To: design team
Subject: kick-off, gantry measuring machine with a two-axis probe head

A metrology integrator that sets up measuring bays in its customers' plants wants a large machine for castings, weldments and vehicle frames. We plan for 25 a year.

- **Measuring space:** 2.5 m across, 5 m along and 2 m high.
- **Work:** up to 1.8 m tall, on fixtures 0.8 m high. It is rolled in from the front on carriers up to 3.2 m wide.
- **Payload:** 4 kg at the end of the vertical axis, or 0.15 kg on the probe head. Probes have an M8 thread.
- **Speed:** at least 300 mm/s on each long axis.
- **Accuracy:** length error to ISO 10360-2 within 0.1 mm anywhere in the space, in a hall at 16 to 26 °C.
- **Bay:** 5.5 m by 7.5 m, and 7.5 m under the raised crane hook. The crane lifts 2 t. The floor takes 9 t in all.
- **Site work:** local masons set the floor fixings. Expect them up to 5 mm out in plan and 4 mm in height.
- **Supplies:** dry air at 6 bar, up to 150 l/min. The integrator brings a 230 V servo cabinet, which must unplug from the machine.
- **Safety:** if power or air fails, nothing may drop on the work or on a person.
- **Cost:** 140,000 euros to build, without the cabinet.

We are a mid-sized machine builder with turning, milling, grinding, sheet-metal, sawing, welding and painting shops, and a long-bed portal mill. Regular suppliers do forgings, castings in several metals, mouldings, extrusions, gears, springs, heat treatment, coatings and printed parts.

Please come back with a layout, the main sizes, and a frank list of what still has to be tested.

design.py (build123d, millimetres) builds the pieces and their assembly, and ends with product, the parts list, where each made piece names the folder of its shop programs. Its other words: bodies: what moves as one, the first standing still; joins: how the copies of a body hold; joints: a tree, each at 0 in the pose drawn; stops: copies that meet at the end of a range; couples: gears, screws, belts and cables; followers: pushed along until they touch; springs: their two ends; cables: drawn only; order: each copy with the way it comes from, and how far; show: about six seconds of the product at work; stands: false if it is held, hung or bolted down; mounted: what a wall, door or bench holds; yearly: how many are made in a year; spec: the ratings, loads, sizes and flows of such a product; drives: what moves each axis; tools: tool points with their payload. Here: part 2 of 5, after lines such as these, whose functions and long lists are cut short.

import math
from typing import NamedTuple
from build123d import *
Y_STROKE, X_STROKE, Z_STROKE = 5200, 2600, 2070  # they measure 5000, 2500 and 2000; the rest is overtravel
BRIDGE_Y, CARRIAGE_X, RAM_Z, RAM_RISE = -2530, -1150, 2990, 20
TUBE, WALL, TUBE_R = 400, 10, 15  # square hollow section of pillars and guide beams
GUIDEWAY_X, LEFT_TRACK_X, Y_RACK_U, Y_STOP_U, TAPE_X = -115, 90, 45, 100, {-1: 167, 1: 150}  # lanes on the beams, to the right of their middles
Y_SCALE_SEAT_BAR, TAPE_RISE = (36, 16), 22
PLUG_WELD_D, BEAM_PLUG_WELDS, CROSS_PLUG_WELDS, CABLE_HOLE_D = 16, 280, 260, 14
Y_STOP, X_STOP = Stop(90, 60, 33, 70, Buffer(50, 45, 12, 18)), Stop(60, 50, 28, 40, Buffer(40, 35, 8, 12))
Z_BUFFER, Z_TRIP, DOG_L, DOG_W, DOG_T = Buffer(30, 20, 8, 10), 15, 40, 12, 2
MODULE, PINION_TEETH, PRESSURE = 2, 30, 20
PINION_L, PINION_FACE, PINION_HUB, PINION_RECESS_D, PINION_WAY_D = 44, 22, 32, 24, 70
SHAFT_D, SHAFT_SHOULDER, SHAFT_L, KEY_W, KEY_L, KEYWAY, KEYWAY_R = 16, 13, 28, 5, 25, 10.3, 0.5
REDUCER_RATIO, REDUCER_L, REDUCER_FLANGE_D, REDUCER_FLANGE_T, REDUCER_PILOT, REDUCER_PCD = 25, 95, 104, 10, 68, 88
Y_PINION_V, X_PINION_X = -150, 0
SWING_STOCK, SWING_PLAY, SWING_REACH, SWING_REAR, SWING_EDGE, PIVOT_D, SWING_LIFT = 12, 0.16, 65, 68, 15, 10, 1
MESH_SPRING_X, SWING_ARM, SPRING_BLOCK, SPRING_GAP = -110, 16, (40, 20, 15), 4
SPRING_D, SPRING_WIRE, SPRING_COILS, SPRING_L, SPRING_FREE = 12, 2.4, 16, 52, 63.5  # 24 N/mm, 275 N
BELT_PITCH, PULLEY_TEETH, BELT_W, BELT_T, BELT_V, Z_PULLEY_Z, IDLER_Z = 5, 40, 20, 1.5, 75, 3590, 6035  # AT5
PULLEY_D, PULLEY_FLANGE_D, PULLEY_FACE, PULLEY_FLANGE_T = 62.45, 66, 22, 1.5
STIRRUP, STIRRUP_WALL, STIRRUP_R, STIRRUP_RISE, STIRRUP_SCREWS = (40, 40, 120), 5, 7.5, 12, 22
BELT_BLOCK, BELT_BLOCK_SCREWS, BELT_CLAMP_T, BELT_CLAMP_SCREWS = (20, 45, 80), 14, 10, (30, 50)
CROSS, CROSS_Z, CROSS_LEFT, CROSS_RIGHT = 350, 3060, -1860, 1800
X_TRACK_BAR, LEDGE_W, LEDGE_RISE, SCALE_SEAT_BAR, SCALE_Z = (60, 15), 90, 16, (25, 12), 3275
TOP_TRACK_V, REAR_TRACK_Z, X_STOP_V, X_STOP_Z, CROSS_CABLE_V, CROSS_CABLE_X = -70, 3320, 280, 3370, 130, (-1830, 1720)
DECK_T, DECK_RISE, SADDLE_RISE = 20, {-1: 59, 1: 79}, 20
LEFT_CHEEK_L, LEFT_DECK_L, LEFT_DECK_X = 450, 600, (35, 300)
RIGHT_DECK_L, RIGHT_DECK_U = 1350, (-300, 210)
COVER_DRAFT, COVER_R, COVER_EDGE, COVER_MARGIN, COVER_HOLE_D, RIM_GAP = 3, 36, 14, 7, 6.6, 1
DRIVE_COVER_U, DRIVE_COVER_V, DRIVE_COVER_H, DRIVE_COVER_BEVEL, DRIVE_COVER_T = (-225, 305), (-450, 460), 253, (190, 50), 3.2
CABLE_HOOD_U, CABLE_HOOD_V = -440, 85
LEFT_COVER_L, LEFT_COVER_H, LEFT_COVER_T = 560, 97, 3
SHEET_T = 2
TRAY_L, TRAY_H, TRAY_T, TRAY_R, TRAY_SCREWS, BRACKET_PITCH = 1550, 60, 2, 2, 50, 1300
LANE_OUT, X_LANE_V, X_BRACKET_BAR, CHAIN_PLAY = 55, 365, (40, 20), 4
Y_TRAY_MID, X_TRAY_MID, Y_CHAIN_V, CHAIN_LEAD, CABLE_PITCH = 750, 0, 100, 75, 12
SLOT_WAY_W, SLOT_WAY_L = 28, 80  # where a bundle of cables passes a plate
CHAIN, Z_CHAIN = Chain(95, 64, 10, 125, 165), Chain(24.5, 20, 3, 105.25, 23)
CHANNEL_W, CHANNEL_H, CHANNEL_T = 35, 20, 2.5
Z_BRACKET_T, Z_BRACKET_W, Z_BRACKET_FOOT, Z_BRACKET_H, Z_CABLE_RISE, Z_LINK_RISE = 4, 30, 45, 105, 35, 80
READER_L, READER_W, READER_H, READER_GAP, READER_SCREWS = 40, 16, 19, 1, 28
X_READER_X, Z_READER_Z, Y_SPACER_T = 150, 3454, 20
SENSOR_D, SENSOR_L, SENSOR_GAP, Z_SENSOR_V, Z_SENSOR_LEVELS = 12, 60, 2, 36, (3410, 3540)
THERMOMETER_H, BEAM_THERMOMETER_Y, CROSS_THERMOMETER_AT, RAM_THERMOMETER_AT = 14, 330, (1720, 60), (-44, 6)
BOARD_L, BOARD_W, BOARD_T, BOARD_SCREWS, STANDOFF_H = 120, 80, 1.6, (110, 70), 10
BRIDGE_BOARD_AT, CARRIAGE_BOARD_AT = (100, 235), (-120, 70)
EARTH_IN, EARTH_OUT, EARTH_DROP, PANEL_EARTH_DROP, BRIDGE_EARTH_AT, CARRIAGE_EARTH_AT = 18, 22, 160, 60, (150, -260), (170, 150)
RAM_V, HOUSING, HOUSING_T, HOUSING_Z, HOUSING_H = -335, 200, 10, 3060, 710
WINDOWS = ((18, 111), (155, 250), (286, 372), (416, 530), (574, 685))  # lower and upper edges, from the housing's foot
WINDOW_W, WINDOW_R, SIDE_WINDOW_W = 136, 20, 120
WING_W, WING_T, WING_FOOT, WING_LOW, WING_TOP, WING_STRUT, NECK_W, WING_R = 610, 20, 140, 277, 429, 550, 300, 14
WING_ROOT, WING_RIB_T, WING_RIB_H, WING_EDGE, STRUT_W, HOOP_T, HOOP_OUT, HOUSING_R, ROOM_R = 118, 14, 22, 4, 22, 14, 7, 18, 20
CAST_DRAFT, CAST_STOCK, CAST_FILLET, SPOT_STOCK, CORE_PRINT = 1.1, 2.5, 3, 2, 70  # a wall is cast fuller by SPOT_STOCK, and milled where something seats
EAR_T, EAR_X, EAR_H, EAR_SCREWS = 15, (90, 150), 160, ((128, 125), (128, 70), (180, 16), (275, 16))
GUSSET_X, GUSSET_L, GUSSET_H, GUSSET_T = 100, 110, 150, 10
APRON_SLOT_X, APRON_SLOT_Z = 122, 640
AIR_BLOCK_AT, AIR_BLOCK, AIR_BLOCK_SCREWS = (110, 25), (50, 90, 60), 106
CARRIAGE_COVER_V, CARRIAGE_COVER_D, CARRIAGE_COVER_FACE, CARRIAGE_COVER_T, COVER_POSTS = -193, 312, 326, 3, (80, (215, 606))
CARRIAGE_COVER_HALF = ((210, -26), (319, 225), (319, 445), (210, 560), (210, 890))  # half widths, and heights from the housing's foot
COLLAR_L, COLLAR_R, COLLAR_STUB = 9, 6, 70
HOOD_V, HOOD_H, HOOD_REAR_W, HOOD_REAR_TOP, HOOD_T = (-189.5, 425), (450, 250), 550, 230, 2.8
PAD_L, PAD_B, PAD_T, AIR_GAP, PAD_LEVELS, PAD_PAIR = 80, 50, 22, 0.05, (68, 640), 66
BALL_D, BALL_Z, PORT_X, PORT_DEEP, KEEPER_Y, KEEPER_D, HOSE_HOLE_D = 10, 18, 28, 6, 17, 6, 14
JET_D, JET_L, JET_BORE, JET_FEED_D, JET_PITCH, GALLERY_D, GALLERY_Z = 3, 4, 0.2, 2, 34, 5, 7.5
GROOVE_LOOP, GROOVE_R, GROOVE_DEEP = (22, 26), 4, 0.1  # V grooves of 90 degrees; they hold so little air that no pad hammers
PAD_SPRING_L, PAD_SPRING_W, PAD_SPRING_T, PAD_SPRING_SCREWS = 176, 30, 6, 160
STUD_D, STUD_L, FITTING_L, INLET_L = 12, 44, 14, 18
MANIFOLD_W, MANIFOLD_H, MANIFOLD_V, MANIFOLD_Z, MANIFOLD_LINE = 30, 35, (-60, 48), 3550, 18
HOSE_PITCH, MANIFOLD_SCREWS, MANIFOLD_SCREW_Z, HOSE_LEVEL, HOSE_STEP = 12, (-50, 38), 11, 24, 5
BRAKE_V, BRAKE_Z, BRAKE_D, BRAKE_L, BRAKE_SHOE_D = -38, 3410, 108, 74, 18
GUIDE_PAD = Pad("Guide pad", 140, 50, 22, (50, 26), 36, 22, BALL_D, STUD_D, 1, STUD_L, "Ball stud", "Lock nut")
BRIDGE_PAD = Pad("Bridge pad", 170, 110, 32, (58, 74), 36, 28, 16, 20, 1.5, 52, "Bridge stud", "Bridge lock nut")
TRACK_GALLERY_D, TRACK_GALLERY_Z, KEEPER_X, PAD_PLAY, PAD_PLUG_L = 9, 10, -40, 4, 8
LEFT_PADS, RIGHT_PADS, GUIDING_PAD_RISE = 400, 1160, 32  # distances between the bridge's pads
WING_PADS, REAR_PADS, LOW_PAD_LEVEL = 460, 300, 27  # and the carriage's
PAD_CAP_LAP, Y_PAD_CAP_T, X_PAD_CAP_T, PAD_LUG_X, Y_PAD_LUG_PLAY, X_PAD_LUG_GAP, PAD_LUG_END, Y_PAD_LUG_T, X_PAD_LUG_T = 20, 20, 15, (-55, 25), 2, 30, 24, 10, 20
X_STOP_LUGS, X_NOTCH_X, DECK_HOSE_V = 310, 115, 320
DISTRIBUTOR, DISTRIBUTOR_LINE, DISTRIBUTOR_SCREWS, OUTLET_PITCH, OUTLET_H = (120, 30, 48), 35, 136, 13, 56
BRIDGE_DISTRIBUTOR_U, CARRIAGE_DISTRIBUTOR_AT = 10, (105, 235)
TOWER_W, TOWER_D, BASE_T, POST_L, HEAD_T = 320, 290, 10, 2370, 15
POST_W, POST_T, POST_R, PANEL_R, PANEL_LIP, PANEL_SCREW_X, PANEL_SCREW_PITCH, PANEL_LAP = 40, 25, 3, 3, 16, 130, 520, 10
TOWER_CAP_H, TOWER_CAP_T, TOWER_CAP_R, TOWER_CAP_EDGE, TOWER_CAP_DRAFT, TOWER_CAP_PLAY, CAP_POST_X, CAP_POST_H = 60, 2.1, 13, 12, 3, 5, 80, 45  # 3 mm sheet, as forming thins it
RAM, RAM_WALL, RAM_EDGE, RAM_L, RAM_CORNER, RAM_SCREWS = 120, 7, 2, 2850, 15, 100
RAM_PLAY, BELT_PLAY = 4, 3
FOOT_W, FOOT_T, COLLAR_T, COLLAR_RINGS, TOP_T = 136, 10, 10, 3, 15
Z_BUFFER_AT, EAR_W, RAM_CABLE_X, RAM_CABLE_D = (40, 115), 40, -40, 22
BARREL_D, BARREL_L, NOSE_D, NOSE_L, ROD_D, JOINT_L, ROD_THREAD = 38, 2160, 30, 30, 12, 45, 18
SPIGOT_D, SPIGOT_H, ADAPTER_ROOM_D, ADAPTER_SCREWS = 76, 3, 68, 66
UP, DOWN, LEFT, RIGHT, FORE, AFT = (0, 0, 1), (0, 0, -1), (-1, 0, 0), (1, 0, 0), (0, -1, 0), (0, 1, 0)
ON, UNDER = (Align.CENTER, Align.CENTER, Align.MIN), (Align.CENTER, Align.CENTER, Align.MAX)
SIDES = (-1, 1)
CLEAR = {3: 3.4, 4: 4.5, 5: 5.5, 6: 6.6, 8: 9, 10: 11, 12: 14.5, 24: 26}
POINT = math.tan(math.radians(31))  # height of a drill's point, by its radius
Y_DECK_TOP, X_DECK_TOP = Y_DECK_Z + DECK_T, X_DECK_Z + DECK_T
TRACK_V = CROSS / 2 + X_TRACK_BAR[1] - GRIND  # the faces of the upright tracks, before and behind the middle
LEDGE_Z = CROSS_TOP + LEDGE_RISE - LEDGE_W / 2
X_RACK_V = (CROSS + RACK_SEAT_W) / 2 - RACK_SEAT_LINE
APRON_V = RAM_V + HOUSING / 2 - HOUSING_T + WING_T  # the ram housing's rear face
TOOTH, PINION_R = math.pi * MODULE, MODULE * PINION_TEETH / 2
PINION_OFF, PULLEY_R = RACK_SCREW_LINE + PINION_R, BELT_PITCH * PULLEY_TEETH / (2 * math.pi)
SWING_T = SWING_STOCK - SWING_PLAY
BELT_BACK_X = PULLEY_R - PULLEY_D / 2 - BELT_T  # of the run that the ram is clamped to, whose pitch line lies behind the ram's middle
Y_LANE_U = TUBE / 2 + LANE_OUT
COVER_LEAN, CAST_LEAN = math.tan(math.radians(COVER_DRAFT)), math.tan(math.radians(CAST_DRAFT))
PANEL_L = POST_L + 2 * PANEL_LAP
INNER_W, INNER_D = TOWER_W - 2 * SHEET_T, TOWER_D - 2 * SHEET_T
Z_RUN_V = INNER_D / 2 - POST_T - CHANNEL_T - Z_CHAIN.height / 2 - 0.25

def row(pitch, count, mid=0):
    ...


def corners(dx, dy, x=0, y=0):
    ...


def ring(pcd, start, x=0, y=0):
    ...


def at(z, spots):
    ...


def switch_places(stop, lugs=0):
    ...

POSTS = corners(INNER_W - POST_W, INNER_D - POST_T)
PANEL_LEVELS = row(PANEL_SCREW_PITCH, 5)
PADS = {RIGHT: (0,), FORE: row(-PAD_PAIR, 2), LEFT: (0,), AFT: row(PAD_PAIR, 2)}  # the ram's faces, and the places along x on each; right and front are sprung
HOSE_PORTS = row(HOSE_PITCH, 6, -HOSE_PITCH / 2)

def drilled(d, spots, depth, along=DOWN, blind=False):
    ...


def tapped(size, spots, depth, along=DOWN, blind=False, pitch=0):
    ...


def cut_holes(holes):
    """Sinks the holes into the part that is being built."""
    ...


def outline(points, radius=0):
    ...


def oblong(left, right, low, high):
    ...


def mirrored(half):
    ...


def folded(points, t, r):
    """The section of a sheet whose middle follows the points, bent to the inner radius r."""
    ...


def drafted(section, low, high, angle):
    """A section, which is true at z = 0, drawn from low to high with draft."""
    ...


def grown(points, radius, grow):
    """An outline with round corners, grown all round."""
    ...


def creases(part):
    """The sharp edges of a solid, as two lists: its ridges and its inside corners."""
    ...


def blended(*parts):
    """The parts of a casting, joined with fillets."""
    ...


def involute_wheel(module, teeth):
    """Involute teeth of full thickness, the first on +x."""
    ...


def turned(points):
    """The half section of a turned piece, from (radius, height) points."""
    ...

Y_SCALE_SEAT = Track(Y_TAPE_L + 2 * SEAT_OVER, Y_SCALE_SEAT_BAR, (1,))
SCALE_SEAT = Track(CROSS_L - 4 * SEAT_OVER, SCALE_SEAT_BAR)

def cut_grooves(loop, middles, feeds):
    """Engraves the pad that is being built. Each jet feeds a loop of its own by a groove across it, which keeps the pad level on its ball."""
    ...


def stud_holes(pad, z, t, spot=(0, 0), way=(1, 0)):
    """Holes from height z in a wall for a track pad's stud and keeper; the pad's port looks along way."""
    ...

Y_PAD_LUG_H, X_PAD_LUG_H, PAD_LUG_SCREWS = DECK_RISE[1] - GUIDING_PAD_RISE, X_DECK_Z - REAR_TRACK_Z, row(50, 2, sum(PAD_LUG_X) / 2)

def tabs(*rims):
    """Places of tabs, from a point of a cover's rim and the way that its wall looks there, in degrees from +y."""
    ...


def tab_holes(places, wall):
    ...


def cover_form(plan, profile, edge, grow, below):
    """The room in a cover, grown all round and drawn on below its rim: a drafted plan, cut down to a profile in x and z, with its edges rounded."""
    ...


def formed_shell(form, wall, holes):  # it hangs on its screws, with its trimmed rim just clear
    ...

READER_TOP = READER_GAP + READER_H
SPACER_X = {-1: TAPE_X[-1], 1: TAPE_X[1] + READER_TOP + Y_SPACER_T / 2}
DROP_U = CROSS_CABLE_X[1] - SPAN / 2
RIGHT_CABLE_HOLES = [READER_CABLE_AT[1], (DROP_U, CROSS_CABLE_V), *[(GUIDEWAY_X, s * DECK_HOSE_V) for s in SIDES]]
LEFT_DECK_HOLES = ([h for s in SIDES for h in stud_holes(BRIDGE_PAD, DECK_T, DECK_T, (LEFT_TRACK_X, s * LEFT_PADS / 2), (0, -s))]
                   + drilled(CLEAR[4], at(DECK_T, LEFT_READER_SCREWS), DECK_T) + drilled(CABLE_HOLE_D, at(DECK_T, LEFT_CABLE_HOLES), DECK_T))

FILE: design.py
def make_left_deck():
    with BuildPart() as deck:
        with BuildSketch():
            with Locations((sum(LEFT_DECK_X) / 2, 0)):
                RectangleRounded(LEFT_DECK_X[1] - LEFT_DECK_X[0], LEFT_DECK_L, COVER_R)
        extrude(amount=DECK_T)
        cut_holes(LEFT_DECK_HOLES)
    return deck.part


LEFT_COVER_X = (LEFT_DECK_X[0] + COVER_MARGIN, LEFT_DECK_X[1] - COVER_MARGIN)
LEFT_COVER_TABS = tabs(*[(x, s * v, angle) for x, v, angle in zip(LEFT_COVER_X, (90, 200), (90, -90)) for s in SIDES])
LEFT_COVER_HOLES = tab_holes(LEFT_COVER_TABS, LEFT_COVER_T)


def left_cover_form(grow, below):
    (a, b), v = LEFT_COVER_X, LEFT_COVER_L / 2
    return cover_form([(a, -v), (b, -v), (b, v), (a, v)], [(-TUBE, -100), (2 * TUBE, -100), (2 * TUBE, LEFT_COVER_H), (-TUBE, LEFT_COVER_H)], 2 * COVER_EDGE, grow, below)


def make_left_cover():
    return formed_shell(left_cover_form, LEFT_COVER_T, LEFT_COVER_HOLES)


SWING_SPOTS = [(SWING_REACH, -PINION_R), (-SWING_REACH, -PINION_R), (0, SWING_REAR)]  # the pivot, on the rack's pitch line, and the two guides


def swing_screws(mid, turn):
    return [tuple(Vector(mid) + Vector(p).rotate(Axis.Z, turn))[:2] for p in SWING_SPOTS]


RIGHT_READER_SCREWS = [(SPACER_X[1], v) for v in row(READER_SCREWS, 2)]
Y_PINION_AT = (Y_RACK_U - PINION_OFF, Y_PINION_V)
Y_SENSORS = [(Y_STOP_U, v) for v in switch_places(Y_STOP)]
Y_CHAIN_SLOT, DROP_SLOT = (Y_LANE_U, Y_CHAIN_V - CHAIN_LEAD), (DROP_U, X_LANE_V)
Y_LINK_SCREWS = [(u, Y_CHAIN_V) for u in row(TRAY_SCREWS, 2, Y_LANE_U)]
X_LANES, Y_LANES = row(-CABLE_PITCH, 4), row(-CABLE_PITCH, 6)
BRIDGE_DISTRIBUTOR_AT = (BRIDGE_DISTRIBUTOR_U, X_LANE_V + X_LANES[0])
BRIDGE_DISTRIBUTOR_SCREWS = [(u, BRIDGE_DISTRIBUTOR_AT[1]) for u in row(DISTRIBUTOR_SCREWS, 2, BRIDGE_DISTRIBUTOR_U)]
RIGHT_DECK_HOLES = (drilled(CLEAR[4], at(DECK_T, RIGHT_READER_SCREWS), DECK_T) + tapped(5, at(DECK_T, BRIDGE_DISTRIBUTOR_SCREWS), 12, blind=True)
                    + tapped(6, at(DECK_T, [BRIDGE_EARTH_AT]), DECK_T) + tapped(8, at(DECK_T, swing_screws(Y_PINION_AT, 90)), DECK_T)
                    + tapped(SENSOR_D, at(DECK_T, Y_SENSORS), DECK_T, pitch=1) + tapped(3, at(DECK_T, corners(*BOARD_SCREWS, *BRIDGE_BOARD_AT)), 8, blind=True)
                    + tapped(5, at(0, Y_LINK_SCREWS), 13, UP, blind=True) + drilled(CABLE_HOLE_D, at(DECK_T, RIGHT_CABLE_HOLES), DECK_T))


def make_right_deck():
    (inner, outer), end, (front, rear) = RIGHT_DECK_U, RIGHT_DECK_L / 2, (v + s * COVER_MARGIN for s, v in zip(SIDES, DRIVE_COVER_V))
    edge, tab, near = DRIVE_COVER_U[1] + COVER_MARGIN, CABLE_HOOD_U - COVER_MARGIN, CABLE_HOOD_V - COVER_MARGIN
    with BuildPart() as deck:
        with BuildSketch():
            add(outline([(inner, -end), (outer, -end), (outer, front), (edge, front), (edge, rear), (outer, rear), (outer, end), (inner, end),
                         (inner, rear), (tab, rear), (tab, near), (inner, near)], 10))
            with Locations(*[(GUIDEWAY_X, s * (RIGHT_PADS + BRIDGE_PAD.length) / 2) for s in SIDES]):
                RectangleRounded(BRIDGE_PAD.width + 2 * PAD_PLAY, 2 * (BRIDGE_PAD.length + PAD_PLAY), PAD_PLAY, mode=Mode.SUBTRACT)
            with Locations(Y_PINION_AT):
                Circle(PINION_WAY_D / 2, mode=Mode.SUBTRACT)
            with Locations(Y_CHAIN_SLOT):
                SlotOverall(SLOT_WAY_L, SLOT_WAY_W, mode=Mode.SUBTRACT)
            with Locations(DROP_SLOT):
                SlotOverall(SLOT_WAY_L, SLOT_WAY_W, rotation=90, mode=Mode.SUBTRACT)
        extrude(amount=DECK_T)
        cut_holes(RIGHT_DECK_HOLES)
    return deck.part


DRIVE_COVER_TABS = tabs((DRIVE_COVER_U[0], -250, 90), (CABLE_HOOD_U, 270, 90), *[(u, DRIVE_COVER_V[0], 180) for u in (-120, 210)], *[(u, DRIVE_COVER_V[1], 0) for u in (-260, 210)])
DRIVE_COVER_HOLES = tab_holes(DRIVE_COVER_TABS, DRIVE_COVER_T)


def drive_cover_form(grow, below):
    (inner, outer), (front, rear), (run, drop), h = DRIVE_COVER_U, DRIVE_COVER_V, DRIVE_COVER_BEVEL, DRIVE_COVER_H
    plan = [(inner, front), (outer, front), (outer, rear), (CABLE_HOOD_U, rear), (CABLE_HOOD_U, CABLE_HOOD_V), (inner, CABLE_HOOD_V)]
    return cover_form(plan, [(-2 * TUBE, -100), (outer + run, -100), (outer + run, h - 2 * drop), (outer - run, h), (-2 * TUBE, h)], COVER_EDGE, grow, below)


def make_drive_cover():  # its inner wing is the hood over the cables that go down behind the cross beam
    return formed_shell(drive_cover_form, DRIVE_COVER_T, DRIVE_COVER_HOLES)


Y_SPACER_H = DECK_RISE[1] - TAPE_RISE + READER_W / 2
LEFT_SPACER_H = DECK_RISE[-1] - Y_SCALE_SEAT.width - READER_TOP  # faced to suit the read head's gap
Z_SPACER_H = (HOUSING - RAM) / 2 - HOUSING_T - READER_TOP  # faced to suit the read head's gap
X_SPACER_H = -APRON_V - CROSS / 2 - SCALE_SEAT.height - READER_TOP
READER_SPOTS = [(x, 0) for x in row(READER_SCREWS, 2)]
Y_SPACER_HOLES = tapped(4, at(Y_SPACER_H, READER_SPOTS), 12, blind=True) + drilled(CLEAR[4], [(x, Y_SPACER_T / 2, READER_W / 2) for x, _ in READER_SPOTS], Y_SPACER_T, FORE)
LEFT_SPACER_HOLES, X_SPACER_HOLES, Z_SPACER_HOLES = (drilled(CLEAR[4], at(h, READER_SPOTS), h) for h in (LEFT_SPACER_H, X_SPACER_H, Z_SPACER_H))


def reader_spacer(width, height, holes):
    with BuildPart() as spacer:
        Box(READER_L, width, height, align=ON)
        cut_holes(holes)
    return spacer.part


def make_y_reader_spacer():  # hangs from the right deck, with the read head on its side; the play of its screws sets the gap
    return reader_spacer(Y_SPACER_T, Y_SPACER_H, Y_SPACER_HOLES)


def make_left_reader_spacer():  # its read head looks down, so that the pads keep the gap while the bridge grows
    return reader_spacer(READER_W, LEFT_SPACER_H, LEFT_SPACER_HOLES)


def make_x_reader_spacer():
    return reader_spacer(READER_W, X_SPACER_H, X_SPACER_HOLES)


def make_z_reader_spacer():
    return reader_spacer(READER_W, Z_SPACER_H, Z_SPACER_HOLES)


PINION_TIP, PINION_FILLET = PINION_R + MODULE, 1
PINION_BORE, PINION_FLOOR = SHAFT_D + 0.02, -SHAFT_L - 1  # the end washer bears on that floor


def make_pinion():  # keyed to the reducer's shaft, DIN 6885 5 x 5
    hub, bore, recess, face = PINION_HUB / 2, PINION_BORE / 2, PINION_RECESS_D / 2, PINION_L - PINION_FACE
    with BuildPart() as pinion:
        with BuildSketch(Plane.XY.offset(-PINION_L)):
            add(involute_wheel(MODULE, PINION_TEETH))
        extrude(amount=PINION_FACE)
        revolve(turned([(0, 0), (hub - 1, 0), (hub, -1), (hub, -face), (0, -face)]), Axis.Z)
        revolve(turned([(0, 0), (bore + 0.5, 0), (bore, -0.5), (bore, PINION_FLOOR), (recess, PINION_FLOOR), (recess, -PINION_L), (0, -PINION_L)]), Axis.Z, mode=Mode.SUBTRACT)
        inside_corners = ((hub, -face), (recess, PINION_FLOOR))
        fillet([e for e in pinion.edges().filter_by(GeomType.CIRCLE) if (round(e.radius), round(e.arc_center.Z)) in inside_corners], PINION_FILLET)
        with BuildSketch():
            RectangleRounded(KEYWAY, KEY_W, KEYWAY_R, align=(Align.MIN, Align.CENTER))
        extrude(amount=-PINION_L, mode=Mode.SUBTRACT)
    return pinion.part


MESH_SPRING_Z, MESH_SPRING_Y = SPRING_D / 2 + 0.5, SWING_ARM / 2 - PINION_R  # the spring bears on the arm at that y
SPRING_BLOCK_Y = MESH_SPRING_Y - SWING_ARM - SPRING_GAP - SPRING_BLOCK[1] / 2
SWING_PLATE_HOLES = (tapped(6, at(SWING_T, ring(REDUCER_PCD, 0)), SWING_T) + drilled(PIVOT_D + 0.02, at(SWING_T, SWING_SPOTS[:1]), SWING_T)
                     + drilled(7, [(MESH_SPRING_X, MESH_SPRING_Y, MESH_SPRING_Z)], SWING_ARM, FORE))


def make_swing_plate():  # carries the Y or X drive; its spring holds the pinion on both flanks with 740 N, and lets it follow the rack by 0.5 each way
    w, near, far, tip = SWING_REACH + SWING_EDGE, -REDUCER_PCD / 2 - SWING_EDGE, SWING_REAR + SWING_EDGE, MESH_SPRING_X - SPRING_D
    arm = [(-w, MESH_SPRING_Y), (tip, MESH_SPRING_Y), (tip, MESH_SPRING_Y - SWING_ARM), (-w - 5, MESH_SPRING_Y - SWING_ARM), (5 - w, near)]
    with BuildPart() as plate:
        with BuildSketch():
            add(outline([(w, near), (w, 10), (SWING_EDGE, far), (-SWING_EDGE, far), (-w, 10), *arm], 4))
            Circle(REDUCER_PILOT / 2 + 0.25, mode=Mode.SUBTRACT)
            with Locations(*SWING_SPOTS[1:]):
                Circle(PIVOT_D / 2 + SWING_LIFT, mode=Mode.SUBTRACT)
        extrude(amount=SWING_T)
        cut_holes(SWING_PLATE_HOLES)
    return plate.part


SPRING_BLOCK_HOLES = tapped(6, [(0, SPRING_BLOCK[1] / 2, MESH_SPRING_Z)], SPRING_BLOCK[1], FORE)


def make_spring_block():
    with BuildPart() as block:
        Box(*SPRING_BLOCK, align=ON)
        cut_holes(SPRING_BLOCK_HOLES)
    return block.part


def make_mesh_spring():
    with BuildPart() as spring:
        with BuildSketch():
            Circle(SPRING_D / 2)
            Circle(SPRING_D / 2 - SPRING_WIRE, mode=Mode.SUBTRACT)
        extrude(amount=SPRING_L)
    return spring.part


def make_junction_board():  # 5 V for the read heads; gathers scales, switches and the head on one trunk
    with BuildPart() as board:
        with BuildSketch():
            Rectangle(BOARD_L, BOARD_W)
            with Locations(*corners(*BOARD_SCREWS)):
                Circle(1.6, mode=Mode.SUBTRACT)
        extrude(amount=BOARD_T)
    return board.part


# ---------------------------------------------------------------- carriage
X_PINION_AT = (X_PINION_X, X_RACK_V + PINION_OFF)
X_SENSORS = [(x, X_STOP_V) for x in switch_places(X_STOP, X_STOP_LUGS)]
X_CHAIN_SLOT = (CHAIN_LEAD, X_LANE_V)
X_LINK_SCREWS = [(0, v) for v in row(TRAY_SCREWS, 2, X_LANE_V)]
AIR_BLOCK_SPOTS = [(AIR_BLOCK_AT[0], v) for v in row(AIR_BLOCK_SCREWS, 2, AIR_BLOCK_AT[1])]
CARRIAGE_DISTRIBUTOR_SCREWS = [(CARRIAGE_DISTRIBUTOR_AT[0], v) for v in row(DISTRIBUTOR_SCREWS, 2, CARRIAGE_DISTRIBUTOR_AT[1])]
X_PAD_LUG_V = TRACK_V + X_PAD_LUG_GAP + X_PAD_LUG_T / 2
X_PAD_LUG_SCREWS = {s: [(s * (REAR_PADS / 2 - x), X_PAD_LUG_V) for x in PAD_LUG_SCREWS] for s in SIDES}
FRONT_WAYS, REAR_WAYS = {s: (s * (EAR_X[0] - 14), -TRACK_V - 7) for s in SIDES}, {s: (s * (REAR_PADS / 2 + 70), X_PAD_LUG_V - 14) for s in SIDES}
SADDLE_CABLE_HOLES = [*FRONT_WAYS.values(), *REAR_WAYS.values()]
SADDLE_HOLES = (drilled(CLEAR[8], at(DECK_T, X_PAD_LUG_SCREWS[-1] + X_PAD_LUG_SCREWS[1]), DECK_T) + tapped(6, at(DECK_T, [CARRIAGE_EARTH_AT]), DECK_T)
                + tapped(8, at(DECK_T, swing_screws(X_PINION_AT, 0)), DECK_T) + tapped(SENSOR_D, at(DECK_T, X_SENSORS), DECK_T, pitch=1)
                + tapped(3, at(DECK_T, corners(*BOARD_SCREWS, *CARRIAGE_BOARD_AT)), 8, blind=True) + drilled(CABLE_HOLE_D, at(DECK_T, SADDLE_CABLE_HOLES), DECK_T)
                + tapped(5, at(DECK_T, CARRIAGE_DISTRIBUTOR_SCREWS + AIR_BLOCK_SPOTS), 12, blind=True) + tapped(5, at(0, X_LINK_SCREWS), 13, UP, blind=True))
SADDLE_LEVEL = X_DECK_TOP - HOUSING_Z
(HOOD_WING, HOOD_SHOULDER), (HOOD_NECK, HOOD_NECK_H) = ((x, level - SADDLE_LEVEL) for x, level in CARRIAGE_COVER_HALF[2:4])
HOOD_RIM = (HOOD_WING + HOOD_SHOULDER * COVER_LEAN, HOOD_REAR_W / 2)  # its half widths at the front and at the rear

def make_saddle():
    w, (front, rear) = WING_W / 2, HOOD_V
    with BuildPart() as saddle:
        with BuildSketch():
            add(outline(mirrored([(w, APRON_V), (w, front), (HOOD_RIM[0] + COVER_MARGIN, front), (HOOD_RIM[1] + COVER_MARGIN, rear + COVER_MARGIN)]), 4))
            with Locations(X_PINION_AT):
                Circle(PINION_WAY_D / 2, mode=Mode.SUBTRACT)
            with Locations(X_CHAIN_SLOT):
                SlotOverall(SLOT_WAY_L, SLOT_WAY_W, rotation=90, mode=Mode.SUBTRACT)
            with Locations(*[(s * (X_NOTCH_X + w / 2), TOP_TRACK_V) for s in SIDES]):
                RectangleRounded(w, GUIDE_PAD.width + 2 * PAD_PLAY, 10, mode=Mode.SUBTRACT)
        extrude(amount=DECK_T)
        cut_holes(SADDLE_HOLES)
    return saddle.part


SADDLE_EAR_HOLES = drilled(CLEAR[10], at(EAR_T, EAR_SCREWS), EAR_T)


def make_saddle_ear():  # the ram housing is screwed to two of them
    (a, b), w, low = EAR_X, WING_W / 2 - 10, WING_TOP - SADDLE_LEVEL
    with BuildPart() as ear:
        extrude(outline([(a, 0), (w, 0), (w, low), (b + low, low), (b, 2 * low), (b, EAR_H), (a, EAR_H)], 3), EAR_T, dir=UP)
        cut_holes(SADDLE_EAR_HOLES)
    return ear.part


def make_gusset():
    with BuildPart() as gusset:
        extrude(outline([(8, 0), (GUSSET_L, 0), (GUSSET_L, 15), (15, GUSSET_H), (0, GUSSET_H), (0, 8)]), GUSSET_T, dir=UP)
    return gusset.part


def pad_holes(wall, places, t):
    """Holes for the ram's fixed air pads: stud, keeper and hose. wall gives a point of the outside, and the way in. Each pad's port looks toward the other level."""
    pads, way = [(x, z, s) for x in places for z, s in zip(PAD_LEVELS, (1, -1))], wall(0, 0)[1]
    return (tapped(STUD_D, [wall(x, z)[0] for x, z, _ in pads], t, way, pitch=1) + drilled(KEEPER_D + 1, [wall(x + s * KEEPER_Y, z)[0] for x, z, s in pads], t, way)
            + drilled(HOSE_HOLE_D, [wall(x, z + s * PORT_X)[0] for x, z, s in pads], t, way))


# The ram housing lies on its back, as it is cast: y runs up from its foot, and z forward from its rear face.
AXIS_Z = APRON_V - RAM_V
FRONT_Z, WING_SEAT_Z = AXIS_Z + HOUSING / 2, WING_T - SPOT_STOCK
Z_PULLEY_AT = (PULLEY_R, Z_PULLEY_Z - HOUSING_Z)
RAM_WAY = RAM + 2 * RAM_PLAY


def on_side(s, v, level):
    return s * HOUSING / 2, level, AXIS_Z - v


WING_PAD_SPOTS = [(x, LEDGE_Z - HOUSING_Z) for x in row(WING_PADS, 2)]
X_READER_SCREWS = [(x, SCALE_Z - HOUSING_Z) for x in row(READER_SCREWS, 2, X_READER_X)]
Z_READER_SCREWS = [(0, z) for z in row(READER_SCREWS, 2, Z_READER_Z - HOUSING_Z)]
COVER_POST_SPOTS = [(s * COVER_POSTS[0], level) for level in COVER_POSTS[1] for s in SIDES]
EAR_SPOTS = [(s * x, SADDLE_LEVEL + h) for x, h in EAR_SCREWS for s in SIDES]
BASE_SCREWS = [(s * x, v) for x, v in ((90, -90), (80, 100)) for s in SIDES]
SPRING_SPOTS, POST_WALL = [(x, z) for x in row(PAD_SPRING_SCREWS, 2) for z in PAD_LEVELS], HOUSING_T + 6
BRAKE_SEATS = {s: on_side(s, BRAKE_V, BRAKE_Z - HOUSING_Z) for s in SIDES}
SWITCH_SEATS = [on_side(1, Z_SENSOR_V, z - HOUSING_Z) for z in Z_SENSOR_LEVELS]
RAM_HOUSING_HOLES = (
    pad_holes(lambda x, z: ((x, z, 0), UP), PADS[AFT], WING_T) + tapped(6, at(0, ring(REDUCER_PCD, 0, *Z_PULLEY_AT)), WING_T + 3, UP) + tapped(10, at(0, EAR_SPOTS), WING_T + 2, UP)
    + stud_holes(GUIDE_PAD, WING_T, WING_T, (0, LOW_PAD_LEVEL), (-1, 0)) + [h for s, spot in zip(SIDES, WING_PAD_SPOTS) for h in stud_holes(GUIDE_PAD, WING_T, WING_T, spot, (-s, 0))]
    + drilled(CLEAR[4], at(0, X_READER_SCREWS), WING_T, UP)
    + tapped(6, at(FRONT_Z, SPRING_SPOTS), POST_WALL) + drilled(CLEAR[4], at(FRONT_Z, Z_READER_SCREWS), HOUSING_T) + tapped(5, at(FRONT_Z, COVER_POST_SPOTS), POST_WALL)
    + pad_holes(lambda v, z: (on_side(-1, v, z), RIGHT), PADS[LEFT], HOUSING_T)
    + tapped(4, [on_side(-1, v, MANIFOLD_Z + MANIFOLD_SCREW_Z - HOUSING_Z) for v in MANIFOLD_SCREWS], HOUSING_T, RIGHT)
    + tapped(6, [on_side(1, v, z) for v, z in SPRING_SPOTS], POST_WALL, LEFT) + tapped(SENSOR_D, SWITCH_SEATS, HOUSING_T, LEFT, pitch=1)
    + [h for s, seat in BRAKE_SEATS.items() for h in tapped(24, [seat], HOUSING_T, (-s, 0, 0), pitch=1.5)]
    + tapped(8, [(x, HOUSING_H, AXIS_Z - v) for x, v in BASE_SCREWS], 17, FORE, blind=True))

# What is milled on its outside: spot faces as (diameter, middle, way out), and flats as (side, level, width, v at their rear end); side 0 is the front.
SPOT_FACES = [*[(50, seat, (s, 0, 0)) for s, seat in BRAKE_SEATS.items()], *[(24, seat, RIGHT) for seat in SWITCH_SEATS],
              *[(24, p, UP) for p in at(WING_SEAT_Z, WING_PAD_SPOTS)], *[(12, p, UP) for p in at(FRONT_Z, Z_READER_SCREWS + COVER_POST_SPOTS) + at(WING_SEAT_Z, X_READER_SCREWS)]]
FLAT_R, FLAT_DEEP = 10, 12
FLATS = [*[(0, level, 40, 0) for level in PAD_LEVELS], *[(1, level, 50, PAD_SPRING_L / 2 + 1) for level in PAD_LEVELS],
         *[(-1, level + s * PORT_X / 2, 60, 30) for level, s in zip(PAD_LEVELS, (1, -1))], (-1, MANIFOLD_Z - HOUSING_Z, 44, MANIFOLD_V[1] + 6)]
HOOP_LEVELS = [(a[1] + b[0]) / 2 for a, b in zip(WINDOWS, WINDOWS[1:])]


def cast_bar(half, low, high, depth, edge):
    """The tube, or a hoop round it, by the sizes of its front; it grows toward the back by the draft, and its upright edges are rounded."""
    lean = (depth + CAST_STOCK) * CAST_LEAN
    with BuildPart() as bar:
        with BuildSketch(Plane.XZ) as section:
            add(outline(mirrored([(half + lean, -CAST_STOCK), (half, depth)])))
            fillet(section.vertices().group_by(Axis.Y)[-1], edge)
        extrude(amount=2 * HOUSING_H, both=True)
        extrude(Plane.YZ * outline([(low - lean, -CAST_STOCK), (high + lean, -CAST_STOCK), (high, depth), (low, depth)]), HOUSING, both=True, mode=Mode.INTERSECT)
        fillet([e for e in creases(bar.part)[0] if e.center().Z > 0], CAST_FILLET)
    return bar.part


def wing_fields(s):
    """The fields that a wing's ribs enclose, from below; the last is the window under its strut."""
    x, w, t = WING_ROOT, WING_W / 2, WING_RIB_T
    down, up = (WING_LOW - WING_FOOT) / (w - HOUSING / 2), (WING_STRUT - WING_TOP) / (w - NECK_W / 2)
    low, high = w - t * math.hypot(1, down) / down, w - STRUT_W * math.hypot(1, up) / up
    fields = ([(x, WING_LOW), (x, WING_LOW - down * (low - x)), (low, WING_LOW)], oblong(x, w - t, WING_LOW + t, WING_TOP - t),
              *[[(a, WING_TOP), (high, WING_TOP), (a, WING_TOP + up * (high - a))] for a in (x, NECK_W / 2)])
    return [outline([(s * a, -b) for a, b in field], 8) for field in fields]


def housing_wings():
    x, w, front = HOUSING / 2 - 20, WING_W / 2, WING_T + WING_RIB_H
    low, high = WING_FOOT - 20 * (WING_LOW - WING_FOOT) / (w - HOUSING / 2), WING_TOP + (w - x) * (WING_STRUT - WING_TOP) / (w - NECK_W / 2)
    with BuildPart() as wings:
        add(drafted(outline(mirrored([(x, low), (w, WING_LOW), (w, WING_TOP), (x, high)]), WING_R), -CAST_STOCK, front, CAST_DRAFT))
        for s in SIDES:
            *fields, window = wing_fields(s)
            for field in fields:
                with BuildPart(Plane((0, 0, front), x_dir=RIGHT, z_dir=DOWN), mode=Mode.SUBTRACT) as pocket:
                    with BuildSketch(pocket.workplanes[0]):
                        add(field)
                    extrude(amount=WING_RIB_H, taper=CAST_DRAFT)
                    fillet(pocket.edges().group_by(Axis.Z)[0], 2 * CAST_FILLET)
            with BuildSketch(Plane((0, 0, WING_T), x_dir=RIGHT, z_dir=DOWN)):
                add(window)
                offset(amount=-2 * CAST_FILLET - 0.5)
            extrude(amount=WING_T + CAST_STOCK, taper=CAST_DRAFT, mode=Mode.SUBTRACT)
        fillet(wings.edges().group_by(Axis.Z)[-1], WING_EDGE)
    return wings.part


def housing_outside():
    """The outside of the ram housing, with its stock, and with the tube run on at both ends for the core."""
    h, front = HOUSING / 2 + SPOT_STOCK, FRONT_Z + SPOT_STOCK
    tube = cast_bar(h, -HOUSING_T - CORE_PRINT, HOUSING_H + CORE_PRINT, front, HOUSING_R)
    hoops = [cast_bar(h + HOOP_OUT, level - HOOP_T / 2, level + HOOP_T / 2, front + HOOP_OUT, HOUSING_R + HOOP_OUT) for level in HOOP_LEVELS]
    neck = drafted(outline(oblong(-NECK_W / 2, NECK_W / 2, WING_STRUT - STRUT_W, HOUSING_H - 10), WING_R), -CAST_STOCK, WING_T, CAST_DRAFT)
    with BuildPart() as body:
        for ribs in (hoops, [housing_wings()], [neck]):
            add(blended(tube, *ribs))
    return body.part


def housing_room():
    """What the core forms: the room for the ram and its pads, and the windows."""
    side = HOUSING - 2 * HOUSING_T
    with BuildPart() as room:
        with BuildSketch(Plane((0, 0, AXIS_Z), x_dir=RIGHT, z_dir=AFT)):
            RectangleRounded(side, side, ROOM_R)
        extrude(amount=HOUSING_H + 20)
        fillet(room.edges().group_by(Axis.Y)[0], 2 * CAST_FILLET)
        with BuildSketch(Plane((0, 0, AXIS_Z), x_dir=RIGHT, z_dir=FORE)):
            RectangleRounded(RAM_WAY + 2, RAM_WAY + 2, 6)
        extrude(amount=HOUSING_T + 20)
        for out, across, windows in ((UP, RIGHT, [(WINDOW_W, window) for window in WINDOWS]), (LEFT, UP, [(SIDE_WINDOW_W, WINDOWS[1])]),
                                     (RIGHT, DOWN, [(WINDOW_W, WINDOWS[0]), (SIDE_WINDOW_W, WINDOWS[1]), (WINDOW_W, WINDOWS[-1])])):
            with BuildSketch(Plane((0, 0, AXIS_Z), x_dir=across, z_dir=out)):
                for width, (low, high) in windows:
                    with Locations((0, (low + high) / 2)):
                        RectangleRounded(width, high - low, WINDOW_R)
            extrude(amount=HOUSING / 2 + 14)
    return room.part


def make_ram_housing():  # a ribbed casting round the ram, with wings that reach to the pads on the ledge
    with BuildPart() as housing:
        add(housing_outside())
        add(housing_room(), mode=Mode.SUBTRACT)
        with Locations((0, -HOUSING_T, 0)):
            Box(2 * WING_W, HOUSING_H + HOUSING_T, 2 * FRONT_Z, align=(Align.CENTER, Align.MIN, Align.MIN), mode=Mode.INTERSECT)
        for side, level, width, v in FLATS:
            with BuildSketch(Plane(on_side(side, v, level), x_dir=UP, z_dir=(side, 0, 0)) if side else Plane((-HOUSING, level, FRONT_Z))):
                RectangleRounded(2 * HOUSING, width, FLAT_R, align=(Align.MIN, Align.CENTER))
            extrude(amount=FLAT_DEEP, mode=Mode.SUBTRACT)
        with BuildSketch():
            with Locations(*[(s * APRON_SLOT_X, APRON_SLOT_Z) for s in SIDES]):
                SlotOverall(SLOT_WAY_L, SLOT_WAY_W, rotation=90)
            with Locations(Z_PULLEY_AT):
                Circle(REDUCER_PILOT / 2 + 0.25)
        extrude(amount=WING_T + 2 * CAST_FILLET, mode=Mode.SUBTRACT)
        cut_holes([h for d, middle, out in SPOT_FACES for h in drilled(d, [middle], FLAT_DEEP, out)] + RAM_HOUSING_HOLES)
    return housing.part


def pad_spring_holes(face):
    return tapped(STUD_D, [(0, y, PAD_SPRING_T) for y in PADS[face]], PAD_SPRING_T, pitch=1)


def pad_spring(face):
    with BuildPart() as spring:
        with BuildSketch():
            RectangleRounded(PAD_SPRING_W, PAD_SPRING_L, 3)
            with GridLocations(0, PAD_SPRING_SCREWS, 1, 2):
                Circle(CLEAR[6] / 2, mode=Mode.SUBTRACT)
            with Locations(*[(0, y + KEEPER_Y) for y in PADS[face]]):
                Circle((KEEPER_D + 1) / 2, mode=Mode.SUBTRACT)
        extrude(amount=PAD_SPRING_T)
        cut_holes(pad_spring_holes(face))
    return spring.part


def make_front_pad_spring():
    return pad_spring(FORE)


def make_side_pad_spring():
    return pad_spring(RIGHT)


Z_BUFFERS = [(-s * Z_BUFFER_AT[0], s * Z_BUFFER_AT[1]) for s in SIDES]
TOWER_CABLE_V = Z_RUN_V - 45
TOWER_BASE_HOLES = drilled(CLEAR[8], at(BASE_T, POSTS + BASE_SCREWS), BASE_T) + tapped(Z_BUFFER.stud, at(BASE_T, Z_BUFFERS), BASE_T)


def make_tower_base():
    with BuildPart() as base:
        with BuildSketch():
            RectangleRounded(INNER_W, INNER_D, POST_R)
            RectangleRounded(RAM_WAY, RAM_WAY, 5, mode=Mode.SUBTRACT)
            with Locations((PULLEY_R, BELT_V + BELT_W / 2 + BELT_PLAY)):
                RectangleRounded(PULLEY_FLANGE_D + 4 * BELT_PLAY, 2 * BELT_W, 3, align=(Align.CENTER, Align.MAX), mode=Mode.SUBTRACT)
            with Locations((-APRON_SLOT_X, TOWER_CABLE_V)):
                Circle(RAM_CABLE_D / 2, mode=Mode.SUBTRACT)
        extrude(amount=BASE_T)
        cut_holes(TOWER_BASE_HOLES)
    return base.part


PAD_APEX = BALL_Z - BALL_D / 2 / math.sin(math.radians(59))
PAD_PORT, PAD_PLUG, JET_SEAT, JETS = (PORT_X, 0, PAD_T), (PAD_L / 2, 0, GALLERY_Z), GROOVE_DEEP + JET_L, [(x, 0) for x in row(JET_PITCH, 2)]
SOCKET_D = BALL_D + 0.1
AIR_PAD_HOLES = (drilled(GALLERY_D, [PAD_PLUG], (PAD_L + JET_PITCH + JET_FEED_D) / 2, LEFT, blind=True) + tapped(6, [PAD_PLUG], 8, LEFT, blind=True)
                 + tapped(5, [PAD_PORT], PORT_DEEP, blind=True) + drilled(2.5, [PAD_PORT], PAD_T - GALLERY_Z, blind=True)
                 + drilled(JET_FEED_D, at(0, JETS), GALLERY_Z, UP, blind=True) + tapped(5, [(0, KEEPER_Y, PAD_T)], 12, blind=True)
                 + drilled(SOCKET_D, [(0, 0, PAD_T)], PAD_T - PAD_APEX - SOCKET_D / 2 * POINT, blind=True))


def make_air_pad():  # at 6 bar it bears 700 N, at 90 N/um, on a film of 0.011, and touches down at 1600 N; the film is drawn thicker
    with BuildPart() as pad:
        Box(PAD_L, PAD_B, PAD_T, align=ON)
        cut_grooves(GROOVE_LOOP, JETS, JETS)
        cut_holes(drilled(JET_D, at(0, JETS), JET_SEAT, UP) + AIR_PAD_HOLES)
    return pad.part


MANIFOLD_PORTS = [(-MANIFOLD_LINE, v, s * MANIFOLD_H / 2) for s in SIDES for v in HOSE_PORTS]
MANIFOLD_INLET = (-MANIFOLD_LINE, MANIFOLD_V[1], 0)
MANIFOLD_SPOTS = [(-MANIFOLD_W, v, MANIFOLD_SCREW_Z) for v in MANIFOLD_SCREWS]
MANIFOLD_HOLES = (drilled(9, [MANIFOLD_INLET], MANIFOLD_V[1] - min(HOSE_PORTS) + 4, FORE, blind=True) + tapped(10, [MANIFOLD_INLET], 8, FORE, blind=True, pitch=1)
                  + [h for p in MANIFOLD_PORTS for way in [UP if p[2] < 0 else DOWN] for h in drilled(4.2, [p], MANIFOLD_H / 2 - 2, way, blind=True) + tapped(5, [p], PORT_DEEP, way, blind=True)]
                  + drilled(CLEAR[4], MANIFOLD_SPOTS, MANIFOLD_W, RIGHT))


def make_manifold():
    with BuildPart() as manifold:
        with Locations((-MANIFOLD_W / 2, sum(MANIFOLD_V) / 2, 0)):
            Box(MANIFOLD_W, MANIFOLD_V[1] - MANIFOLD_V[0], MANIFOLD_H)
        cut_holes(MANIFOLD_HOLES)
    return manifold.part


POST_SCREW_X = PANEL_SCREW_X - (INNER_W - POST_W) / 2
TOWER_POST_HOLES = ([h for s in SIDES for h in tapped(8, [(0, 0, s * POST_L / 2)], 23, (0, 0, -s), blind=True)]
                    + tapped(4, [(POST_W / 2, 0, z) for z in PANEL_LEVELS], 10, LEFT, blind=True) + tapped(4, [(POST_SCREW_X, POST_T / 2, z) for z in PANEL_LEVELS], POST_T, FORE))


def make_tower_post():
    with BuildPart() as post:
        with BuildSketch():
            RectangleRounded(POST_W, POST_T, POST_R)
        extrude(amount=POST_L / 2, both=True)
        cut_holes(TOWER_POST_HOLES)
    return post.part


CAP_POSTS = [(s * CAP_POST_X, 0) for s in SIDES]
STIRRUP_SPOTS = [(x, BELT_V) for x in row(STIRRUP_SCREWS, 2, PULLEY_R)]
TOWER_HEAD_HOLES = (drilled(CLEAR[8], at(HEAD_T, POSTS), HEAD_T) + drilled(CLEAR[10], [(0, 0, HEAD_T)], HEAD_T) + tapped(5, at(HEAD_T, CAP_POSTS), HEAD_T)
                    + drilled(CLEAR[6], at(HEAD_T, STIRRUP_SPOTS), HEAD_T))


def make_tower_head():
    with BuildPart() as head:
        with BuildSketch():
            RectangleRounded(INNER_W, INNER_D, POST_R)
        extrude(amount=HEAD_T)
        cut_holes(TOWER_HEAD_HOLES)
    return head.part


STIRRUP_HOLES = (drilled(10.2, [(0, STIRRUP[1] / 2, -STIRRUP_RISE)], STIRRUP[1], FORE)
                 + tapped(6, [(x, 0, STIRRUP[2] / 2) for x in row(STIRRUP_SCREWS, 2)], STIRRUP_WALL))


def make_idler_stirrup():
    with BuildPart() as stirrup:
        with BuildSketch(Plane.YZ):
            RectangleRounded(*STIRRUP[1:], STIRRUP_R)
            RectangleRounded(*[side - 2 * STIRRUP_WALL for side in STIRRUP[1:]], STIRRUP_R - STIRRUP_WALL, mode=Mode.SUBTRACT)
        extrude(amount=STIRRUP[0] / 2, both=True)
        cut_holes(STIRRUP_HOLES)
    return stirrup.part


CHANNEL_L = POST_L - 20
CHAIN_GUIDE_HOLES = drilled(CLEAR[4], [(0, 0, z) for z in PANEL_LEVELS], CHANNEL_T, AFT)


def make_chain_guide():
    with BuildPart() as guide:
        with BuildSketch():
            Rectangle(CHANNEL_W, CHANNEL_H, align=(Align.CENTER, Align.MIN))
            with Locations((0, CHANNEL_T)):
                Rectangle(CHANNEL_W - 2 * CHANNEL_T, CHANNEL_H, align=(Align.CENTER, Align.MIN), mode=Mode.SUBTRACT)
        extrude(amount=CHANNEL_L / 2, both=True)
        cut_holes(CHAIN_GUIDE_HOLES)
    return guide.part


SIDE_HALF = (TOWER_D - SHEET_T) / 2
TOWER_SIDE_SECTION = mirrored([(SIDE_HALF, SHEET_T - PANEL_LIP), (SIDE_HALF, SHEET_T / 2)])
TOWER_SIDE_SPOTS = [(z, s * (INNER_D - POST_T) / 2) for z in PANEL_LEVELS for s in SIDES]
TOWER_SIDE_HOLES = drilled(CLEAR[4], at(SHEET_T, TOWER_SIDE_SPOTS), SHEET_T)


def make_tower_side():
    with BuildPart() as side:
        extrude(Plane.YZ * folded(TOWER_SIDE_SECTION, SHEET_T, PANEL_R), PANEL_L / 2, both=True)
        cut_holes(TOWER_SIDE_HOLES)
    return side.part


TOWER_PANEL_SPOTS = [(s * PANEL_SCREW_X, z) for z in PANEL_LEVELS for s in SIDES]


def make_tower_panel():
    with BuildPart() as panel:
        with BuildSketch():
            RectangleRounded(TOWER_W - 2 * PANEL_LIP - 3, PANEL_L, 2)
            with Locations(*TOWER_PANEL_SPOTS):
                Circle(CLEAR[4] / 2, mode=Mode.SUBTRACT)
        extrude(amount=SHEET_T)
    return panel.part


TOWER_CAP_HOLES = drilled(CLEAR[5], at(TOWER_CAP_H, CAP_POSTS), TOWER_CAP_T)


def cap_form(grow, below=0):
    """The room in the tower's cap, grown all round and drawn on below its rim."""
    out = TOWER_CAP_PLAY + grow + below * math.tan(math.radians(TOWER_CAP_DRAFT))
    with BuildPart() as form:
        with BuildSketch(Plane.XY.offset(-below)):
            RectangleRounded(TOWER_W + 2 * out, TOWER_D + 2 * out, TOWER_CAP_R + out)
        extrude(amount=TOWER_CAP_H - TOWER_CAP_T + grow + below, taper=TOWER_CAP_DRAFT)
        fillet(form.edges().group_by(Axis.Z)[-1], TOWER_CAP_EDGE + grow)
    return form.part


def make_tower_cap():
    with BuildPart() as cap:
        add(cap_form(TOWER_CAP_T))
        add(cap_form(0), mode=Mode.SUBTRACT)
        cut_holes(TOWER_CAP_HOLES)
    return cap.part


COVER_FRONT_Z = CARRIAGE_COVER_D + CARRIAGE_COVER_T
CARRIAGE_COVER_HOLES = drilled(COVER_HOLE_D, at(COVER_FRONT_Z, COVER_POST_SPOTS), CARRIAGE_COVER_T)
COVER_POST_H = RAM_V - HOUSING / 2 - CARRIAGE_COVER_V + CARRIAGE_COVER_D
COVER_AXIS_Z, COVER_ENDS = CARRIAGE_COVER_V - RAM_V, (CARRIAGE_COVER_HALF[0][1], CARRIAGE_COVER_HALF[-1][1])
COLLAR_ROOMS = [(w / 2 + play, COVER_AXIS_Z + d / 2 + play) for w, d, play in ((FOOT_W, FOOT_W, 8), (TOWER_W, TOWER_D, 3))]  # half width, and depth from the rim


def carriage_cover_form(grow, below):
    """A stub at each end stands for the ram and for the tower; trimmed off, it leaves a collar."""
    face, deep = CARRIAGE_COVER_FACE / 2, CARRIAGE_COVER_D
    with BuildPart() as form:
        add(cover_form(mirrored(CARRIAGE_COVER_HALF), mirrored([(face + deep + 100, -100), (face, deep)]), COVER_EDGE - 4, grow, below))
        for end, (half, depth) in zip(COVER_ENDS, COLLAR_ROOMS):
            w = half + depth * COVER_LEAN
            add(cover_form(oblong(-w, w, end - COLLAR_STUB, end + COLLAR_STUB), oblong(-TUBE, TUBE, -100, depth), COLLAR_R, grow, below))
        fillet(creases(form.part)[1], COLLAR_R - 2 * grow / 3)  # the sheet stays a little fuller in a corner
    return form.part


def make_carriage_cover():  # a flat front with a bevel on each side, which runs out into the wings
    with BuildPart() as cover:
        add(formed_shell(carriage_cover_form, CARRIAGE_COVER_T, CARRIAGE_COVER_HOLES))
        for end, s in zip(COVER_ENDS, SIDES):
            split(bisect_by=Plane((0, end + s * COLLAR_L, 0), z_dir=(0, -s, 0)))
    return cover.part


HOOD_L = HOOD_V[1] - HOOD_V[0]
HOOD_TURN = math.degrees(math.atan2(HOOD_RIM[0] - HOOD_RIM[1], HOOD_L))
HOOD_TABS = tabs(*[(s * (HOOD_RIM[0] + (HOOD_RIM[1] - HOOD_RIM[0]) * (v - HOOD_V[0]) / HOOD_L), v, s * (HOOD_TURN - 90)) for v in (30, 350) for s in SIDES])
HOOD_HOLES = tab_holes(HOOD_TABS, HOOD_T)


def hood_section(v):
    """Half of the hood's inside across v: a low skirt, a shoulder and a neck, which all run straight from the carriage cover's to a low, narrow tail."""
    def along(front, rear):
        return front + (rear - front) * (v - HOOD_V[0]) / HOOD_L

    rim, neck, top = along(*HOOD_RIM), along(HOOD_NECK, HOOD_REAR_TOP / 2), along(*HOOD_H)
    return [(rim + 100 * COVER_LEAN, -100), (rim - HOOD_SHOULDER * COVER_LEAN, HOOD_SHOULDER), (neck, HOOD_NECK_H), (neck - (top - HOOD_NECK_H) * COVER_LEAN, top)]


def hood_form(grow, below, ahead=20):
    with BuildPart() as form:
        loft([Plane.XZ.offset(-v) * grown(mirrored(hood_section(v)), 2 * COVER_EDGE, grow) for v in (HOOD_V[0] - ahead - below, HOOD_V[1] + 15)], ruled=True)
        split(bisect_by=Plane((0, HOOD_V[1] + grow, 0), z_dir=(0, -1, -COVER_LEAN)))
        fillet([e for e in creases(form.part)[0] if e.center().Y > 0], COVER_EDGE + grow)
        split(bisect_by=Plane.XY.offset(-below))
    return form.part


def make_hood():  # the rear half of the carriage's cover; a seam parts the two
    with BuildPart() as hood:
        add(formed_shell(hood_form, HOOD_T, HOOD_HOLES))
        split(bisect_by=Plane((0, HOOD_V[0], 0), z_dir=AFT))
    return hood.part


# ---------------------------------------------------------------- ram
RAM_SPOTS = corners(RAM_SCREWS, RAM_SCREWS)
ROOM = RAM / 2 - RAM_WALL
RAM_ROOM = mirrored([(ROOM - RAM_CORNER, -ROOM), (ROOM, RAM_CORNER - ROOM), (ROOM, ROOM - RAM_CORNER), (ROOM - RAM_CORNER, ROOM)])
DOG_LEVELS = [z - RAM_Z - RAM_RISE + Z_STROKE / 2 + s * (Z_STROKE / 2 - Z_TRIP + DOG_L / 2) for s, z in zip(SIDES, Z_SENSOR_LEVELS)]
RAM_HOLES = tapped(6, at(0, RAM_SPOTS), 17, UP, blind=True) + tapped(6, at(RAM_L, RAM_SPOTS), 17, blind=True)


def make_ram():  # alike on all four sides, and driven from its top, so that it stays straight as it warms
    with BuildPart() as ram:
        with BuildSketch() as section:
            Rectangle(RAM, RAM)
            chamfer(section.vertices(), RAM_EDGE)
            add(outline(RAM_ROOM), mode=Mode.SUBTRACT)
        extrude(amount=RAM_L)
        cut_holes(RAM_HOLES)
    return ram.part


def make_trip_dog():  # steel, for a limit switch, which doesn't see the aluminium ram
    with BuildPart() as dog:
        with BuildSketch():
            RectangleRounded(DOG_L, DOG_W, 2)
        extrude(amount=DOG_T)
    return dog.part


ADAPTER_SPOTS = corners(ADAPTER_SCREWS, ADAPTER_SCREWS)
RAM_FOOT_HOLES = drilled(CLEAR[6], at(0, RAM_SPOTS), FOOT_T, UP) + drilled(CLEAR[5], at(FOOT_T, ADAPTER_SPOTS), FOOT_T) + tapped(5, [(*RAM_THERMOMETER_AT, FOOT_T)], FOOT_T)


def make_ram_foot():
    with BuildPart() as foot:
        with BuildSketch():
            RectangleRounded(FOOT_W, FOOT_W, 8)
            Circle(SPIGOT_D / 2 + 0.15, mode=Mode.SUBTRACT)
        extrude(amount=FOOT_T)
        cut_holes(RAM_FOOT_HOLES)
    return foot.part


def make_ram_collar():  # the ram's upper stop
    with BuildPart() as collar:
        with BuildSketch():
            RectangleRounded(FOOT_W + 6, FOOT_W + 6, 10)
            RectangleRounded(RAM, RAM, RAM_EDGE, mode=Mode.SUBTRACT)
        extrude(amount=COLLAR_T)
    return collar.part


Z_BRACKET_V = Z_CHAIN.height / 2 - Z_RUN_V  # the face that carries the chain's end
Z_BRACKET_SPOTS = [(0, Z_BRACKET_FOOT - 22), (0, Z_BRACKET_FOOT - 8)]
BELT_BLOCK_AT = (BELT_BACK_X - BELT_BLOCK[0] / 2, BELT_V)
BELT_BLOCK_SPOTS = [(BELT_BLOCK_AT[0], v) for v in row(BELT_BLOCK_SCREWS, 2, BELT_V)]

RAM_TOP_HOLES = (drilled(CLEAR[6], at(TOP_T, RAM_SPOTS), TOP_T) + drilled(CLEAR[5], at(TOP_T, BELT_BLOCK_SPOTS), TOP_T)
                 + tapped(4, [(x - PANEL_SCREW_X, y + Z_BRACKET_V, TOP_T) for x, y in Z_BRACKET_SPOTS], TOP_T))


def make_ram_top():  # its ears meet the buffers, the rear one carries the belt's block, and its arm carries the chain
    h, tip, arm = RAM / 2 + 2, Z_BUFFER_AT[1] + Z_BUFFER.d / 2, PANEL_SCREW_X + Z_BRACKET_W / 2 + 2
    with BuildPart() as top:
        with BuildSketch():
            add(outline([(h, -tip), (h, h), (-BELT_PLAY, h), (-BELT_PLAY, tip), (-h, tip), (-h, -EAR_W / 2), (-arm, -EAR_W / 2), (-arm, Z_BRACKET_V),
                         (Z_BRACKET_W + 6 - arm, Z_BRACKET_V), (-h - 10, -h), (h - EAR_W, -h), (h - EAR_W, -tip)], 6))
            Circle(NOSE_D / 2 + 0.2, mode=Mode.SUBTRACT)
            with Locations((RAM_CABLE_X, 0)):
                Circle(RAM_CABLE_D / 2, mode=Mode.SUBTRACT)
        extrude(amount=TOP_T)
        cut_holes(RAM_TOP_HOLES)
    return top.part


BELT_BLOCK_HOLES = (tapped(5, [(0, y, 0) for y in row(BELT_BLOCK_SCREWS, 2)], 12, UP, blind=True)
                    + tapped(5, [(BELT_BLOCK[0] / 2, y, z) for y, z in corners(*BELT_CLAMP_SCREWS, 0, BELT_BLOCK[2] / 2)], 12, LEFT, blind=True))


def make_belt_block():
    with BuildPart() as block:
        Box(*BELT_BLOCK, align=ON)
        cut_holes(BELT_BLOCK_HOLES)
    return block.part


Z_BRACKET_SECTION = [(Z_BRACKET_T / 2, Z_BRACKET_H), (Z_BRACKET_T / 2, Z_BRACKET_T / 2), (Z_BRACKET_FOOT, Z_BRACKET_T / 2)]
Z_BRACKET_CUT = drilled(CLEAR[4], at(Z_BRACKET_T, Z_BRACKET_SPOTS), Z_BRACKET_T) + drilled(RAM_CABLE_D, [(0, 0, Z_CABLE_RISE)], Z_BRACKET_T, AFT)
Z_BRACKET_HOLES = tapped(4, [(0, 0, Z_LINK_RISE)], Z_BRACKET_T, AFT)
